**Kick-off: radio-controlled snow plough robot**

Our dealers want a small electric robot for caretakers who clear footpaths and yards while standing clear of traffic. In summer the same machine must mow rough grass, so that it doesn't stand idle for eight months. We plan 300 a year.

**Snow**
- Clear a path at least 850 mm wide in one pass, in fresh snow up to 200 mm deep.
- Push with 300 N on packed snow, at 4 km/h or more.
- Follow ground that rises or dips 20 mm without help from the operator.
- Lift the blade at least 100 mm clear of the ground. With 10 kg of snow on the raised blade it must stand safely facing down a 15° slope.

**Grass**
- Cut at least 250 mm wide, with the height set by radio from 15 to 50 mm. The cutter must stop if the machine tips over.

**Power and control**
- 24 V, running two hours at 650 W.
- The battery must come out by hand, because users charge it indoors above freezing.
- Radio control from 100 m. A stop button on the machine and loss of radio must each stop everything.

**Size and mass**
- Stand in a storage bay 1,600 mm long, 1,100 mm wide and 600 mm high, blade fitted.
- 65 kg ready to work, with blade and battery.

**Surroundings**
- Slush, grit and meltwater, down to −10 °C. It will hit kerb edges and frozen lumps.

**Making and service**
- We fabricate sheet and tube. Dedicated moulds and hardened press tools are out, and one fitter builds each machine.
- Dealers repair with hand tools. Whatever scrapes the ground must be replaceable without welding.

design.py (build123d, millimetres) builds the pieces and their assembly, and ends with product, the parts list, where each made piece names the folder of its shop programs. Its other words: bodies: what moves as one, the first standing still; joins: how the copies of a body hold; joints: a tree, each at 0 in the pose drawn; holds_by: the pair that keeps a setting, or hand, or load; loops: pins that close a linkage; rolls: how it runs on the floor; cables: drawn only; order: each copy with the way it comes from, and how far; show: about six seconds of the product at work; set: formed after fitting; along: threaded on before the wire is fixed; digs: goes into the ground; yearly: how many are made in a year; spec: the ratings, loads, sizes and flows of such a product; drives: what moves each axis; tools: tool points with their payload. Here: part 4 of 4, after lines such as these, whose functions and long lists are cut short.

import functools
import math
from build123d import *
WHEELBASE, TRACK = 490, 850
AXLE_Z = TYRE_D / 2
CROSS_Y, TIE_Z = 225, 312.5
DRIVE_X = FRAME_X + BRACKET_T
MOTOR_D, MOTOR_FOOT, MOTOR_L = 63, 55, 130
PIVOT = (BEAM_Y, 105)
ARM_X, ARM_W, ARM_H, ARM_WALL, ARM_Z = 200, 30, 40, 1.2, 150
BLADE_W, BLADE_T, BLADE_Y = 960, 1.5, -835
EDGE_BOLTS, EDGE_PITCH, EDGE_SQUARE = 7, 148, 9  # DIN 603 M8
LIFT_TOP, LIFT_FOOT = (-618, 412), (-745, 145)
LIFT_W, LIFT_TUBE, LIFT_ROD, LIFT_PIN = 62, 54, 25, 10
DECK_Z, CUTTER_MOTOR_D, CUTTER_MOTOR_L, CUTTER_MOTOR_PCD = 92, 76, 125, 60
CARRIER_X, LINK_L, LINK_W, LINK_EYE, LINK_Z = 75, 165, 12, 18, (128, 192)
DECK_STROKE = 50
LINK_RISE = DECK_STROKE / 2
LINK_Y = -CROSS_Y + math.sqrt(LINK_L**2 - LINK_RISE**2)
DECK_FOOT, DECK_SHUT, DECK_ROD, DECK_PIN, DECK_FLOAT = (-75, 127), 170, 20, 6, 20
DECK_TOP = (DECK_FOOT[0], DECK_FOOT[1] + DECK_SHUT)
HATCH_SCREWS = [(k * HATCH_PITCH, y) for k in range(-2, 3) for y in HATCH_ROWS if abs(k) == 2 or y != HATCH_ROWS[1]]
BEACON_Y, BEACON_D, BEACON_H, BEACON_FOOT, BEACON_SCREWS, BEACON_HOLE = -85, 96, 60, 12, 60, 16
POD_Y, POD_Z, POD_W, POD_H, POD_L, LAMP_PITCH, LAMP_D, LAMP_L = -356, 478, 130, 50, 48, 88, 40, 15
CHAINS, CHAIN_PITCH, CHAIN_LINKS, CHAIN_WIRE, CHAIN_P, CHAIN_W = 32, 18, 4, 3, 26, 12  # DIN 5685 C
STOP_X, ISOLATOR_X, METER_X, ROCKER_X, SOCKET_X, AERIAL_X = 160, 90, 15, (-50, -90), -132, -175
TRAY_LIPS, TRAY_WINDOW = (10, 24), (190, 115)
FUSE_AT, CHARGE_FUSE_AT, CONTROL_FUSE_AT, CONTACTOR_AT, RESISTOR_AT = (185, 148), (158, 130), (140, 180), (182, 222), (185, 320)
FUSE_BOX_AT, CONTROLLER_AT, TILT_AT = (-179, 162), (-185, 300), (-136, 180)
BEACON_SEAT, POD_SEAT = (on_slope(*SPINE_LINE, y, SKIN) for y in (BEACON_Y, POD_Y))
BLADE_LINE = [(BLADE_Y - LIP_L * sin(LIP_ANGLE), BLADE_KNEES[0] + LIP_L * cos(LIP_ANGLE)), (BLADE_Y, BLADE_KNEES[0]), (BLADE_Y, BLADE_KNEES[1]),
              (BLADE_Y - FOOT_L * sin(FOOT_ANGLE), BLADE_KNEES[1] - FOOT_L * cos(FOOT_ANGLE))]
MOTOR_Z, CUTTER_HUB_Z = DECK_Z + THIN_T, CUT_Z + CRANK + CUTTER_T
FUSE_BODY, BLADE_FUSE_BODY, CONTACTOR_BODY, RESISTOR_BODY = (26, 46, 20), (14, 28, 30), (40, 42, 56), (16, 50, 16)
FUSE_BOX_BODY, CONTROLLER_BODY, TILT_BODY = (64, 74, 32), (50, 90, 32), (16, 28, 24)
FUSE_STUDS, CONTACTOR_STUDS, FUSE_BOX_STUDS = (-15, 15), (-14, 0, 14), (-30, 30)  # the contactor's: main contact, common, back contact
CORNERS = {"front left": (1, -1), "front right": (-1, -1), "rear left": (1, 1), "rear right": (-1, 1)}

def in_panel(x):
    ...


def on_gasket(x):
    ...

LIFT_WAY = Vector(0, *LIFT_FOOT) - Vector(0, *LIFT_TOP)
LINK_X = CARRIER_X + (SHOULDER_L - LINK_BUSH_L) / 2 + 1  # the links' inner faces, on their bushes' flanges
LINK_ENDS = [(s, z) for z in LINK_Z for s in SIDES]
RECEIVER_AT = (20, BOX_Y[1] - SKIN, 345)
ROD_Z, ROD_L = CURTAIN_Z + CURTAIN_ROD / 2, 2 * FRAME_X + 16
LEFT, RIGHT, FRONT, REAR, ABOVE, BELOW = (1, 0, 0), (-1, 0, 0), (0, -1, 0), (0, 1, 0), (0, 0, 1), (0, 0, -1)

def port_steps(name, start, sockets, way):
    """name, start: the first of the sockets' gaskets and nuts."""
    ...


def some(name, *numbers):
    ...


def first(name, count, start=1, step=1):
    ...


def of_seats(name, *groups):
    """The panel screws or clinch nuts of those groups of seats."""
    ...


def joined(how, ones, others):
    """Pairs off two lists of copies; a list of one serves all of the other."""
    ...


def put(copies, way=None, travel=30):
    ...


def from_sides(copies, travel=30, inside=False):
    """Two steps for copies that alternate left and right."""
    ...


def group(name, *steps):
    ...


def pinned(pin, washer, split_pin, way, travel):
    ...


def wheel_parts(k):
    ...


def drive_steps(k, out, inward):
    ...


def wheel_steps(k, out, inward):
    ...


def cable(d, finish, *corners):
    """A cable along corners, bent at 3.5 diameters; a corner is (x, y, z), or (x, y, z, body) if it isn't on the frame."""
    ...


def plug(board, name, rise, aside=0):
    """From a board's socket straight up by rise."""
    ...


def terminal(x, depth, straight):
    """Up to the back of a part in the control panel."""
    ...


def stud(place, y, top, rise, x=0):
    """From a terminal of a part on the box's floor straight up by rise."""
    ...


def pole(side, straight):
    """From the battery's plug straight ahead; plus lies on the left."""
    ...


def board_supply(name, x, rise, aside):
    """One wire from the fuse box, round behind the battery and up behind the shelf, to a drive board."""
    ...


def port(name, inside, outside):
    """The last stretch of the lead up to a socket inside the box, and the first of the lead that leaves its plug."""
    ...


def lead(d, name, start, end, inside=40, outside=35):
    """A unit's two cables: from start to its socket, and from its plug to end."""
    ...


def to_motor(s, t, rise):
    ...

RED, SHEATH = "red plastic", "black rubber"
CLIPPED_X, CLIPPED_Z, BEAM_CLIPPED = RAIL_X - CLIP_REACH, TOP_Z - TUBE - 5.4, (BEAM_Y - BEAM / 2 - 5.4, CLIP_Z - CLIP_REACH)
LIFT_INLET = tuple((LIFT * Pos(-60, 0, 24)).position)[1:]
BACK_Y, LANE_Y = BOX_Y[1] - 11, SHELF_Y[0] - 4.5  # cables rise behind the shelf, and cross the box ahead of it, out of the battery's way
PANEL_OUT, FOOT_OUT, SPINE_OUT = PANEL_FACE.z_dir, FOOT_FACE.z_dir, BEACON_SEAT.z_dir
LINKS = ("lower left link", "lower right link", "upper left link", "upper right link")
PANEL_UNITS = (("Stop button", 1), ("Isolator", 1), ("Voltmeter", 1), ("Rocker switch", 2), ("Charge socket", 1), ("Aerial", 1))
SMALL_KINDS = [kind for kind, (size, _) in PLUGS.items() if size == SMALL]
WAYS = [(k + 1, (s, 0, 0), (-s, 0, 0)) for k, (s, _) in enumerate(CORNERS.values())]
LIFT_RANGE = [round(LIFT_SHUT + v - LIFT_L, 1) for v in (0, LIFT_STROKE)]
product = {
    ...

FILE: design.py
    "bodies": {
        "frame": ["Lower rail-1"],
        **{f"{name} wheel": wheel_parts(k + 1) for k, name in enumerate(CORNERS)},
        "plough": [*[c for name in ("Hanger", "Push arm", "Pivot boss", "Stay boss", "Arm plate", "Lift ear", "End rib", "Arm rib", "Stay", "Stay nut") for c in first(name, 2)],
                   *[c for name in ("Pivot bush", "Arm bolt", "Arm nut", "Stay bolt") for c in first(name, 4)], *first("Edge bolt", EDGE_BOLTS), *first("Edge nut", EDGE_BOLTS),
                   "Push bar-1", "Blade plate-1", "Back bar-1", "Rubber edge-1", "Clamp strip-1", "Lower lift pin-1", "Lift washer-2", "Lift split pin-2"],
        "lift actuator": ["Lift actuator housing-1", "Lift actuator motor-1"],
        "lift rod": ["Lift actuator rod-1"],
        **{name: [f"Deck link-{k + 1}", *some("Link bush", k + 1, k + 5)] for k, name in enumerate(LINKS)},
        "deck": ["Deck carrier-1", *first("Deck ear", 2), "Deck pan-1", "Cutter motor-1", *first("Motor screw", 4), *[c for name in ("Link screw", "Link nut") for c in first(name, 4, 5)],
                 "Deck pin-2", "Deck washer-2", "Deck split pin-2"],
        "cutter": ["Cutter spindle-1", "Spindle key-1", "Cutter hub-1", "Spindle washer-1", "Spindle bolt-1", "Cutter-1", *first("Cutter bolt", 2)],
        "deck actuator": ["Deck actuator housing-1", "Deck actuator motor-1"],
        "deck rod": ["Deck actuator rod-1"],
        "stop head": ["Stop button head-1"], "isolator key": ["Isolator key-1"], "lamp rocker": ["Rocker-1"], "cutter rocker": ["Rocker-2"],
    },
    "joins": [
        # MIG fillet welds on the steel, TIG on the aluminium
        *[j for k in (1, 2) for j in joined("weld", first("Cross member", 4) + first("Post", 3, k, 2) + some("Motor bracket", k, k + 2), [f"Lower rail-{k}"])],
        *[j for k in (1, 2) for j in joined("weld", first("Post", 3, k, 2) + ["Front beam-1", f"Side plate-{k}"] + some("Shell tab", k, k + 2) + some("Knee brace", k, k + 2), [f"Top rail-{k}"])],
        *joined("weld", first("Knee brace", 4), some("Post", 3, 4)),
        *joined("weld", some("Post", 3, 4) + first("Deck hanger", 2), ["Cross member-5"]),
        *joined("weld", first("Side plate", 2), first("Post", 2)),
        *joined("weld", first("Side plate", 2) + first("Lift cheek", 2), ["Front beam-1"]),
        *joined("weld", first("Pivot lug", 4), ["Cross member-1"]),
        *joined("weld", first("Link post", 2), ["Cross member-2"]),
        *joined("weld", first("Box tab", 4), some("Cross member", 3, 4)),
        ["Curtain ledge-1", "Cross member-4", "weld"],
        *joined("weld", first("Push arm", 2) + first("Pivot boss", 2) + first("Stay boss", 2), first("Hanger", 2)),
        *joined("weld", first("Push arm", 2) + first("Arm plate", 2) + first("Lift ear", 2), ["Push bar-1"]),
        *joined("weld", first("Arm plate", 2), first("Push arm", 2)),
        *joined("weld", first("End rib", 2) + first("Arm rib", 2) + ["Back bar-1"], ["Blade plate-1"]),
        *joined("weld", first("End rib", 2) + first("Arm rib", 2), ["Back bar-1"]),
        *joined("weld", first("Deck ear", 2), ["Deck carrier-1"]),
        *joined("weld", ["Left side-1", "Right side-1"], ["Hood-1"]),
        ["Box front-1", "Power box-1", "weld"],

        *joined("press", first("Bearing inner ring", 8), first("Axle", 4)),
        *joined("press", first("Shaft seal", 4), first("Axle housing", 4)),
        *joined("press", first("Pivot bush", 4), some("Pivot boss", 1, 1, 2, 2)),
        *joined("press", first("Link bush", 8), first("Deck link", 4)),
        *joined("press", first("Rail plug", 6), some("Lower rail", 1, 2, 1, 2) + first("Top rail", 2)),
        *joined("press", first("Beam plug", 2), ["Front beam-1"]),
        *[j for groups, sheets in ((("shelf",), ["Shelf-1"]), (("rear",), ["Rear panel-1"]), (("panel",), ["Control panel-1"]), (("units", "strap"), ["Power box-1"]),
                                   (("shell",), ["Left side-1", "Right side-1"]), (("spine", "nose"), ["Hood-1"]), (("bracket",), ["Spine-1"]))
          for j in joined("press", of_seats("Clinch nut", *groups), sheets)],
        *joined("press", first("Box nut", 4), ["Power box-1"]),
        *joined("press", first("Board post", 16), ["Shelf-1"]),
        *joined("press", first("Hatch post", len(HATCH_SCREWS)), ["Hood-1"]),
        *joined("press", first("Cap post", 4), ["Hatch-1"]),
        ["Charge cap-1", "Charge socket-1", "press"],
        *joined("snap", first("Circlip", 4), first("Axle housing", 4)),
        *joined("snap", first("Axle circlip", 4), first("Axle", 4)),
        *joined("snap", first("Grommet", 3), ["Hood-1", "Hood-1", "Spine-1"]),
        *joined("rests", first("Chain", CHAINS), ["Curtain rod-1"]),  # the rod passes through each top link, and the links swing freely
        # Medium-strength thread locker holds the screws that turn or shake; those of the hatch and the battery strap go in dry.
        *joined("glue", first("Hub bolt", 4), first("Axle", 4)), *[j for k in range(4) for j in joined("glue", first("Housing screw", 4, 4 * k + 1), [f"Gear case-{k + 1}"])],
        *joined("glue", first("Cutter bolt", 2), ["Cutter hub-1"]), *joined("glue", first("Motor screw", 4), ["Cutter motor-1"]), ["Spindle bolt-1", "Cutter spindle-1", "glue"],
        *joined("glue", first("Stay bolt", 2, 3), first("Stay boss", 2)),
        # self-adhesive foam, pads and tape
        ["Hatch seal-1", "Hood-1", "glue"], ["Box seal-1", "Hood-1", "glue"], ["Vent curb-1", "Hatch-1", "glue"],
        ["Battery pad-1", "Battery strap-1", "glue"], *joined("glue", [*first("Side gasket", 2), "Sill seal-1"], ["Power box-1"]),
        *joined("glue", ["Receiver-1", "Sill seal-2"], ["Rear panel-1"]), *joined("glue", first("Thermal pad", 3), first("Heat sink", 3)),
    ],
    "joints": [
        *[{"name": f"{name} wheel", "type": "hinge", "on": "frame", "moves": f"{name} wheel", "at": (s * DRIVE_X, t * WHEELBASE / 2, AXLE_Z), "axis": LEFT} for name, (s, t) in CORNERS.items()],
        {"name": "blade lift", "type": "hinge", "on": "frame", "moves": "plough", "at": (0, *PIVOT), "axis": RIGHT},
        {"name": "lift actuator swing", "type": "hinge", "on": "frame", "moves": "lift actuator", "at": (0, *LIFT_TOP), "axis": RIGHT},
        {"name": "lift rod", "type": "slide", "on": "lift actuator", "moves": "lift rod", "at": (0, *LIFT_TOP), "axis": tuple(LIFT_WAY.normalized()), "range": LIFT_RANGE},
        *[{"name": name, "type": "hinge", "on": "frame", "moves": name, "at": (s * LINK_X, -CROSS_Y, z), "axis": LEFT} for name, (s, z) in zip(LINKS, LINK_ENDS)],
        {"name": "deck level", "type": "hinge", "on": LINKS[0], "moves": "deck", "at": (LINK_X, LINK_Y, LINK_Z[0] + LINK_RISE), "axis": LEFT},
        {"name": "deck actuator swing", "type": "hinge", "on": "frame", "moves": "deck actuator", "at": (0, *DECK_TOP), "axis": LEFT},
        {"name": "deck rod", "type": "slide", "on": "deck actuator", "moves": "deck rod", "at": (0, *DECK_TOP), "axis": BELOW, "range": [0, DECK_STROKE]},
        {"name": "cutter", "type": "hinge", "on": "deck", "moves": "cutter", "at": (0, 0, MOTOR_Z), "axis": BELOW},
        {"name": "stop button", "type": "slide", "on": "frame", "moves": "stop head", "at": tuple(in_panel(STOP_X).position), "axis": tuple(-PANEL_OUT), "range": [0, 5], "holds_by": ["Stop button body-1", "Stop button head-1"]},
        {"name": "isolator", "type": "hinge", "on": "frame", "moves": "isolator key", "at": tuple(in_panel(ISOLATOR_X).position), "axis": tuple(PANEL_OUT), "range": [0, 90], "holds_by": ["Isolator body-1", "Isolator key-1"]},
        *[{"name": f"{name} switch", "type": "hinge", "on": "frame", "moves": f"{name} rocker", "at": tuple(on_gasket(x).position), "axis": LEFT, "range": [0, 20],
           "holds_by": [f"Rocker switch body-{k + 1}", f"Rocker-{k + 1}"]} for k, (name, x) in enumerate(zip(("lamp", "cutter"), ROCKER_X))],
    ],
    "loops": [
        {"between": ["lift rod", "plough"], "at": (0, *LIFT_FOOT), "axis": LEFT},
        {"between": ["deck rod", "deck"], "at": (0, *DECK_FOOT), "axis": LEFT},
        *[{"between": [name, "deck"], "at": (s * LINK_X, LINK_Y, z + LINK_RISE), "axis": LEFT} for name, (s, z) in list(zip(LINKS, LINK_ENDS))[1:]],
    ],
    "rolls": {"along": FRONT, "wheels": [[f"{name} wheel", f"Tyre-{k + 1}"] for k, name in enumerate(CORNERS)]},  # straight only; it steers by running its sides at different speeds
    "drives": [
        *[{"joint": f"{name} wheel", "by": [f"Gear case-{k + 1}", f"Gear output-{k + 1}"], "rated": 13, "peak": 40, "speed": 450} for k, name in enumerate(CORNERS)],
        # The actuators have no brake of their own: their screws lock themselves, as the wheels' worms do at rest
        {"joint": "lift rod", "by": ["Lift actuator housing-1", "Lift actuator rod-1"], "rated": 1500, "peak": 1500, "speed": 12, "brake": True},
        {"joint": "deck rod", "by": ["Deck actuator housing-1", "Deck actuator rod-1"], "rated": 1000, "peak": 1000, "speed": 6, "brake": True},
        {"joint": "cutter", "by": ["Cutter motor-1", "Cutter spindle-1"], "rated": 1, "peak": 1.9, "speed": 18000},
    ],
    "tools": [{"on": "Blade plate-1", "at": (0, *BLADE_LINE[-1]), "payload_kg": 10}],  # snow that rides on the blade, an estimate
    "digs": ["Rubber edge-1", "Clamp strip-1", "Blade plate-1"],
    # Supply rails
    #   battery    25.6 V, 52 Ah pack, 1331 Wh, 25 A at 650 W, 100 A at most: keyed plug, main fuse 80 A, isolator, on 10 mm2; it is charged above 0 C, and lifts out for that
    #   drive      25.6 V behind the contactor; the fuse box feeds the left and right drive boards (40 A each), the actuator board (10 A) on 4 mm2, and the cutter controller (30 A)
    #              the control board holds the bridges' sum to 60 A and ramps speed over 1.5 s; with the cutter's own limit of 30 A the pack gives 92 A at most, for seconds
    #   brake      when the contactor drops, its back contact lays the 0.47 ohm resistor across the drive rail, and all motors brake into it through their bridges' diodes
    #   control    25.6 V, 1.5 A from the contactor's live stud, through a 3 A fuse beside it; 5 V, 0.1 A from the board's converter for microcontroller and receiver
    #   charge     29.2 V, 5 A from an outside charger: capped socket, 7.5 A fuse, the battery's side of the main fuse, on 1 mm2
    # Loads and inputs; every lead leaves the box by a sealed plug, and each kind of lead has a plug of its own kind
    #   wheel motors, 8 A each, 25 A peak    left and right drive boards, bridges A and B    2 x 2.5 mm2 each
    #   lift actuator 3 A, deck actuator 1.5 A, each with its own end switches    actuator board, bridges A and B    2 x 1 mm2
    #   deck actuator's potentiometer, which gives the height of cut    control board    3 x 0.25 mm2
    #   cutter motor 16 A, 30 A peak    cutter controller, which starts it softly, brakes it, and cuts out in a stall    2 x 2.5 mm2
    #   contactor coil    control board, in series with the stop button, which so cuts and brakes all drives    2 x 0.5 mm2
    #   cutter controller's enable, in series with stop button, rocker switch and tilt switch; lamp pod, in series with its rocker switch; beacon; voltmeter    control board    0.5 mm2
    #   receiver    control board's serial input, three cores; motor currents come back in the drive boards' eight-core leads
    "cables": [
        cable(7, RED, *pole(1, 38), *stud(FUSE_AT, FUSE_STUDS[0], FUSE_BODY[2] + 10, 82)[::-1]),
        cable(7, RED, *stud(FUSE_AT, FUSE_STUDS[1], FUSE_BODY[2] + 10, 145), (150, LANE_Y, 330), (122, 296, 356), *terminal(ISOLATOR_X + 11, 50, 36)),
        cable(7, RED, *terminal(ISOLATOR_X - 11, 50, 25)[::-1], (72, 300, 358), (100, 294, 320), (172, LANE_Y, 300), *stud(CONTACTOR_AT, CONTACTOR_STUDS[0], CONTACTOR_BODY[2] + 10, 90)[::-1]),
        cable(7, RED, *stud(CONTACTOR_AT, CONTACTOR_STUDS[1], CONTACTOR_BODY[2] + 10, 45), (165, LANE_Y, 283), (-165, LANE_Y, 283), *stud(FUSE_BOX_AT, FUSE_BOX_STUDS[1], FUSE_BOX_BODY[2] + 10, 95)[::-1]),
        cable(7, SHEATH, *pole(-1, 38), *stud(FUSE_BOX_AT, FUSE_BOX_STUDS[0], FUSE_BOX_BODY[2] + 10, 70)[::-1]),
        cable(4, RED, *stud(CONTACTOR_AT, CONTACTOR_STUDS[2], CONTACTOR_BODY[2] + 10, 20), *stud(RESISTOR_AT, -18, RESISTOR_BODY[2], 60)[::-1]),
        cable(4, SHEATH, *stud(RESISTOR_AT, 18, RESISTOR_BODY[2], 30), (RESISTOR_AT[0], BACK_Y, 163), (-165, BACK_Y, 163), *stud(FUSE_BOX_AT, 22, FUSE_BOX_BODY[2], 20, 14)[::-1]),
        *[cable(4, finish, *board_supply(name, x, rise, aside)) for name, x, rise in (("left", 22, 35), ("actuators", 10, 50), ("right", -20, 65)) for aside, finish in ((3.6, RED), (-3.6, SHEATH))],
        cable(7, SHEATH, *stud(FUSE_BOX_AT, 22, FUSE_BOX_BODY[2], 30, -8), *stud(CONTROLLER_AT, -30, CONTROLLER_BODY[2], 30)[::-1]),
        *[c for name, s, bridge in (("left", 1, "A"), ("right", -1, "B"))
          for c in lead(7, f"front {name}", [*plug(name, bridge, 36), (s * 180, 235, 345)], [(s * 235, -30, 380), (s * CLIPPED_X, -75, CLIPPED_Z), *to_motor(s, -1, CLIPPED_Z - AXLE_Z - MOTOR_FOOT - MOTOR_L)], outside=25)],
        *[c for name, s, bridge in (("left", 1, "B"), ("right", -1, "A")) for c in lead(7, f"rear {name}", plug(name, bridge, 30), [(s * 304, 245, 382), *to_motor(s, 1, 32)], inside=30, outside=28)],
        *lead(6, "lift", [*plug("actuators", "B", 62), (135, 296, 375), (135, 230, 345)],
              [(215, -60, 365), (232, -200, 378), (CLIPPED_X, -285, CLIPPED_Z), (CLIPPED_X, -356, CLIPPED_Z), (CLIPPED_X, -356, 305), (260, -395, 295), (258, -515, 275), (258, -590, 165), (255, -545, 105),
               (240, -505, 170), (236, -548, 320), (238, -556, 372), (236, *BEAM_CLIPPED), (120, *BEAM_CLIPPED), (85, -540, 320), (75, *LIFT_INLET, "lift actuator"), (LIFT_W / 2, *LIFT_INLET, "lift actuator")]),
        *lead(6, "deck", [*plug("actuators", "A", 50), (-180, 260, 385)], [(-70, -90, 345), (0, -113, 325, "deck actuator"), (0, -113, DECK_TOP[1] - 14, "deck actuator")]),
        cable(3, "grey plastic", *plug("control", "deck height", 60), (-20, 330, 385), (-150, LANE_Y, 395), (-172, 240, 392), (-175, 150, 388), port("deck", 0, 0)[0][1]),
        *lead(7, "cutter", [*stud(CONTROLLER_AT, -12, CONTROLLER_BODY[2], 90), (-150, 200, 275)],
              [(-150, 8, 170), (-65, 30, 170), (-60, 25, 260, "deck"), (0, 0, 260, "deck"), (0, 0, MOTOR_Z + CUTTER_MOTOR_L, "deck")], outside=27),
        *lead(5, "lamps", [*plug("control", "lamps", 30), (180, 265, 385)], [(60, -200, 400), (0, POD_Y, 400), (0, POD_Y, POD_Z - POD_H / 2)]),
        *lead(5, "beacon", [*plug("control", "beacon", 22), (135, 300, 390), (135, 240, 385)], [(0, BEACON_Y, 400), tuple(BEACON_SEAT.from_local_coords((0, 0, -5)))]),
        cable(4, RED, stud(CONTACTOR_AT, CONTACTOR_STUDS[0], CONTACTOR_BODY[2] + 5, 0, -3)[0], *stud(CONTROL_FUSE_AT, -8, BLADE_FUSE_BODY[2], 31)[::-1]),
        cable(2.5, RED, *stud(CONTROL_FUSE_AT, 8, BLADE_FUSE_BODY[2], 120), (132, LANE_Y, 291), (45, LANE_Y, 300), (26, 296, 334), *plug("control", "supply", 24, 2)[::-1]),
        cable(2.5, SHEATH, *stud(FUSE_BOX_AT, -15, FUSE_BOX_BODY[2], 150, -20), (-165, LANE_Y, 325), (0, 292, 334), *plug("control", "supply", 24, -2)[::-1]),
        cable(4, SHEATH, *plug("control", "contactor", 20), (70, LANE_Y, 322), (128, LANE_Y, 312), (147, 250, 290), (147, CONTACTOR_AT[1] + 6, 160), (CONTACTOR_AT[0] - CONTACTOR_BODY[0] / 2, CONTACTOR_AT[1] + 6, 160)),
        cable(4, SHEATH, *plug("control", "cutter", 30), (20, LANE_Y, 346), (0, LANE_Y, 305), (-135, LANE_Y, 298), (-133, 250, 290), *stud(TILT_AT, -6, TILT_BODY[2], 120, 3)[::-1]),
        cable(3, SHEATH, *stud(TILT_AT, 6, TILT_BODY[2], 16), (-140, 225, 157), (-158, 232, 140), (-168, 240, 138), (-168, CONTROLLER_AT[1] - CONTROLLER_BODY[1] / 2, 138)),
        *[cable(4.5, "grey plastic", *plug("control", name, rise), *plug(name, "signal", rise)[::-1]) for name, rise in (("left", 28), ("actuators", 24), ("right", 36))],
        cable(4, "grey plastic", *plug("control", "receiver", 35), (RECEIVER_AT[0] + 4, RECEIVER_AT[1] - 15, RECEIVER_AT[2])),
        *[cable(3.5, SHEATH, *plug("control", "panel", rise, aside), *terminal(x, depth, 20))
          for aside, rise, x, depth in ((9, 40, STOP_X, 47), (3, 35, METER_X, 30), (-3, 45, ROCKER_X[0], 22), (-9, 52, ROCKER_X[1], 22))],
        cable(2.5, SHEATH, (RECEIVER_AT[0] - 23.5, RECEIVER_AT[1] - 7, RECEIVER_AT[2]), (-30, RECEIVER_AT[1] - 10, RECEIVER_AT[2]), (-60, 410, 372), (-140, 385, 372), *terminal(AERIAL_X, 12, 25)),
        cable(2.5, RED, *stud(FUSE_AT, FUSE_STUDS[0], FUSE_BODY[2] + 5, 0, -3)[:1], (FUSE_AT[0] - 9, FUSE_AT[1] + FUSE_STUDS[0], 166), *stud(CHARGE_FUSE_AT, -8, BLADE_FUSE_BODY[2], 20)[::-1]),
        cable(2.5, RED, *stud(CHARGE_FUSE_AT, 8, BLADE_FUSE_BODY[2], 40), (155, 165, 260), (158, LANE_Y, 402), (-115, LANE_Y, 402), *terminal(SOCKET_X + 3, 14, 30)),
        cable(2.5, SHEATH, *stud(FUSE_BOX_AT, -12, FUSE_BOX_BODY[2], 160, 15), (-158, LANE_Y, 405), *terminal(SOCKET_X - 3, 14, 30)),
    ],
    "order": [
        # Frame, push frame, blade, deck carrier, power box and shell are each coated after their last weld, with the holes for clinch nuts and bushes masked, before anything is pressed or screwed in.
        put("Lower rail-1"), put(first("Cross member", 4), RIGHT), put("Lower rail-2", RIGHT), put(first("Post", 6), ABOVE), put("Cross member-5", REAR), put(first("Top rail", 2), ABOVE),
        *from_sides(first("Knee brace", 4)), put("Front beam-1", FRONT), *from_sides(first("Side plate", 2)), put(first("Pivot lug", 4), FRONT), put(first("Lift cheek", 2), FRONT, 45), *from_sides(first("Motor bracket", 4), 35),
        put(first("Link post", 2), ABOVE), put(first("Deck hanger", 2), FRONT), put(first("Box tab", 4), ABOVE), *from_sides(first("Shell tab", 4)), put("Curtain ledge-1", REAR),
        put(first("Rail plug", 2), FRONT), put(first("Rail plug", 4, 3), REAR), *from_sides(first("Beam plug", 2)),
        *[step for way in WAYS for step in drive_steps(*way)],

        group("deck", put("Deck carrier-1"), put(first("Deck ear", 2), ABOVE), put(["Cutter motor-1", "Cutter spindle-1"], ABOVE, 60), put("Deck pan-1", BELOW, 60), put(first("Motor screw", 4), BELOW),
              put("Spindle key-1", LEFT, 10), put("Cutter hub-1", BELOW, 50), put("Spindle washer-1", BELOW), put("Spindle bolt-1", BELOW), put("Cutter-1", BELOW), put(first("Cutter bolt", 2), BELOW)),
        *[group(name, put(f"Deck link-{k}"), put(some("Link bush", k, k + 4), (LEFT, RIGHT)[k % 2], 8)) for k, name in enumerate(LINKS, 1)],
        put("@deck", BELOW, 200),  # it stands on its skids on a packing block until its actuator is pinned
        *[step for k, name in enumerate(LINKS, 1) for step in (put(f"@{name}", (RIGHT, LEFT)[k % 2], 15), put(some("Link screw", k, k + 4), (RIGHT, LEFT)[k % 2]))],
        *from_sides(first("Link nut", 8), 15, inside=True),
        put(["Deck actuator housing-1", "Deck actuator motor-1", "Deck actuator rod-1"], FRONT, 45), *pinned(first("Deck pin", 2), first("Deck washer", 2), first("Deck split pin", 2), LEFT, 40),

        group("shelf", put("Shelf-1"), *from_sides(of_seats("Clinch nut", "shelf"), 10, inside=True), put(first("Board post", 16), BELOW, 25), put(first("Heat sink", 3), ABOVE), put(first("Sink screw", 6), BELOW),
              put(first("Thermal pad", 3), ABOVE), put([*first("Drive board", 3), "Control board-1"], ABOVE), put(first("Board screw", 22), ABOVE)),
        group("rear panel", put("Rear panel-1"), *from_sides(of_seats("Clinch nut", "rear"), 10, inside=True), put(["Receiver-1", "Sill seal-2"], FRONT)),
        group("control panel", put("Control panel-1"), *from_sides(of_seats("Clinch nut", "panel"), 10, inside=True),
              put([c for name, count in PANEL_UNITS for c in first(f"{name} gasket", count)], PANEL_OUT, 10),
              put(["Stop button body-1", "Stop button head-1"], PANEL_OUT), put(["Isolator body-1", "Isolator key-1"], PANEL_OUT, 60), put(["Voltmeter-1", "Charge socket-1", "Aerial-1"], PANEL_OUT, 40),
              *[put([f"Rocker switch body-{k}", f"Rocker-{k}"], PANEL_OUT) for k in (1, 2)],
              put([c for name, count in PANEL_UNITS for c in first(f"{name} nut", count)], -PANEL_OUT, 60), put("Stop button contacts-1", -PANEL_OUT), put("Charge cap-1", PANEL_OUT, 10)),
        group("power box", put("Power box-1"), put("Box front-1", FRONT), put(of_seats("Clinch nut", "units", "strap"), BELOW, 10), put(first("Box nut", 4), ABOVE, 10),
              *port_steps("Power", 1, [*first("Power socket", 2), "Cutter socket-1"], FRONT), *port_steps("Small", 1, [f"{kind} socket-1" for kind in SMALL_KINDS], FRONT),
              *port_steps("Power", 4, ["Power socket-3"], LEFT), *port_steps("Power", 5, ["Power socket-4"], RIGHT),
              put(["Main fuse-1", "Charge fuse-1", "Control fuse-1", "Contactor-1", "Brake resistor-1", "Fuse box-1", "Cutter controller-1", "Tilt switch-1"], ABOVE, 80),
              put(of_seats("Panel screw", "units"), ABOVE, 370), put("Battery tray-1", ABOVE, 100),
              *from_sides(first("Side gasket", 2), 5, inside=True), put("Sill seal-1", ABOVE, 10), put("@rear panel", REAR, 40), *from_sides(of_seats("Panel screw", "rear")),
              put("@control panel", PANEL_OUT, 80), *from_sides(of_seats("Panel screw", "panel")),
              {"put": ["@shelf"], "path": [(0, -160, 0), (0, 0, 220)]}, *from_sides(of_seats("Panel screw", "shelf"))),  # it goes in and comes out by the open top, past no gasket
        put("@power box", ABOVE, 320), put(first("Box screw", 4), BELOW, 20),
        put([*first("Power plug", 2), "Cutter plug-1", *[f"{kind} plug-1" for kind in SMALL_KINDS]], FRONT, 12), *from_sides(first("Power plug", 2, 3), 12),
        {"put": ["Battery-1"], "path": [(0, 0, TRAY_LIPS[0]), (0, -140, 0), (0, 0, 370)]},
        group("strap", put("Battery strap-1"), put("Battery pad-1", BELOW)), put("@strap", ABOVE, 370), put(of_seats("Panel screw", "strap"), ABOVE), put("Battery plug-1", FRONT, 25),
        put(first("Cable clip", 3), BELOW), put(first("Clip screw", 3), BELOW), put("Cable clip-4", FRONT), put("Clip screw-4", FRONT),
        group("curtain", put("Curtain rod-1"), put(first("Chain", CHAINS), LEFT, ROD_L)), put("@curtain", ABOVE, 115), *from_sides(first("Rod nut", 2), 15),

        group("push frame", put("Push bar-1"), put(first("Push arm", 2), REAR), put(first("Hanger", 2), REAR), *from_sides(first("Pivot boss", 2), 45), *from_sides(first("Stay boss", 2), 45),
              *from_sides(first("Arm plate", 2)), put(first("Lift ear", 2), FRONT, 50), *from_sides(first("Pivot bush", 4), 15)),
        group("plough", put("Blade plate-1"), put("Back bar-1", REAR), put(first("Arm rib", 2), REAR, 50), *from_sides(first("End rib", 2)),
              put("Rubber edge-1", FOOT_OUT), put("Clamp strip-1", FOOT_OUT), put(first("Edge bolt", EDGE_BOLTS), FOOT_OUT), put(first("Edge nut", EDGE_BOLTS), -FOOT_OUT, 15),
              put("@push frame", REAR, 60), *from_sides(first("Arm bolt", 4)), *from_sides(first("Arm nut", 4), 20, inside=True),
              put(first("Stay", 2), ABOVE, 60), *from_sides(first("Stay bolt", 4)), *from_sides(first("Stay nut", 2), 15, inside=True)),
        put("@plough", FRONT, 100), *[step for k, way in ((1, LEFT), (2, RIGHT)) for step in pinned(f"Pivot pin-{k}", f"Pivot washer-{k}", f"Pivot split pin-{k}", way, 62)],
        put(["Lift actuator housing-1", "Lift actuator motor-1", "Lift actuator rod-1"], -LIFT_WAY.normalized(), 340),
        *pinned(["Upper lift pin-1", "Lower lift pin-1"], first("Lift washer", 2), first("Lift split pin", 2), LEFT, 85),

        group("spine", put("Spine-1"), put(of_seats("Clinch nut", "bracket"), -SPINE_OUT, 10), put("Grommet-3", SPINE_OUT, 10), put(["Beacon base-1", "Beacon lens-1"], SPINE_OUT),
              put(of_seats("Panel screw", "beacon"), -SPINE_OUT), put("Pod bracket-1", SPINE_OUT), put(of_seats("Panel screw", "bracket"), SPINE_OUT),
              put(["Lamp pod-1", *first("Lamp lens", 2)], ABOVE, 60), *from_sides(of_seats("Panel screw", "pod"))),
        group("shell", put("Hood-1"), *from_sides(["Left side-1", "Right side-1"]), put(of_seats("Clinch nut", "shell"), ABOVE, 10), put(of_seats("Clinch nut", "spine"), BELOW, 10),
              put(of_seats("Clinch nut", "nose"), REAR, 10), put(first("Hatch post", len(HATCH_SCREWS)), BELOW, 12), put(first("Grommet", 2), ABOVE, 10), put("Hatch seal-1", ABOVE), put("Box seal-1", BELOW),
              put("@spine", ABOVE, 80),
              put(of_seats("Panel screw", "spine"), ABOVE), put(of_seats("Panel screw", "nose"), FRONT)),
        put("@shell", ABOVE, 270), put(of_seats("Panel screw", "shell"), BELOW, 15),
        group("hatch", put("Hatch-1"), put(first("Cap post", 4), BELOW, 20), put("Vent curb-1", ABOVE), put("Vent cap-1", ABOVE), put(of_seats("Panel screw", "cap"), ABOVE)),
        put("@hatch", ABOVE), put(of_seats("Panel screw", "hatch"), ABOVE),
        *[step for way in WAYS for step in wheel_steps(*way)],
    ],
    "show": [
        {"light": True, "move": {"lift rod": LIFT_RANGE[0]}, "seconds": 0.8},
        {"move": {"lift rod": 0}, "seconds": 0.8},
        {"move": {"roll": 700}, "seconds": 1.8},
        {"move": {"lift rod": LIFT_RANGE[0]}, "seconds": 0.8},
        {"move": {"roll": 0}, "seconds": 1.2},
        {"move": {"deck rod": DECK_STROKE - 10, "cutter": 1440}, "seconds": 1.2},
    ],
    "spec": {
        "grams": 65000,
        "volts": 24, "watts": 650, "run_hours": 2,
        "loads": [{"on": "Blade plate-1", "newtons": 300, "way": REAR, "at": (0, BLADE_Y, ARM_Z)}],  # the push asked for on packed snow; bare tyres give about 205 N
    },
}
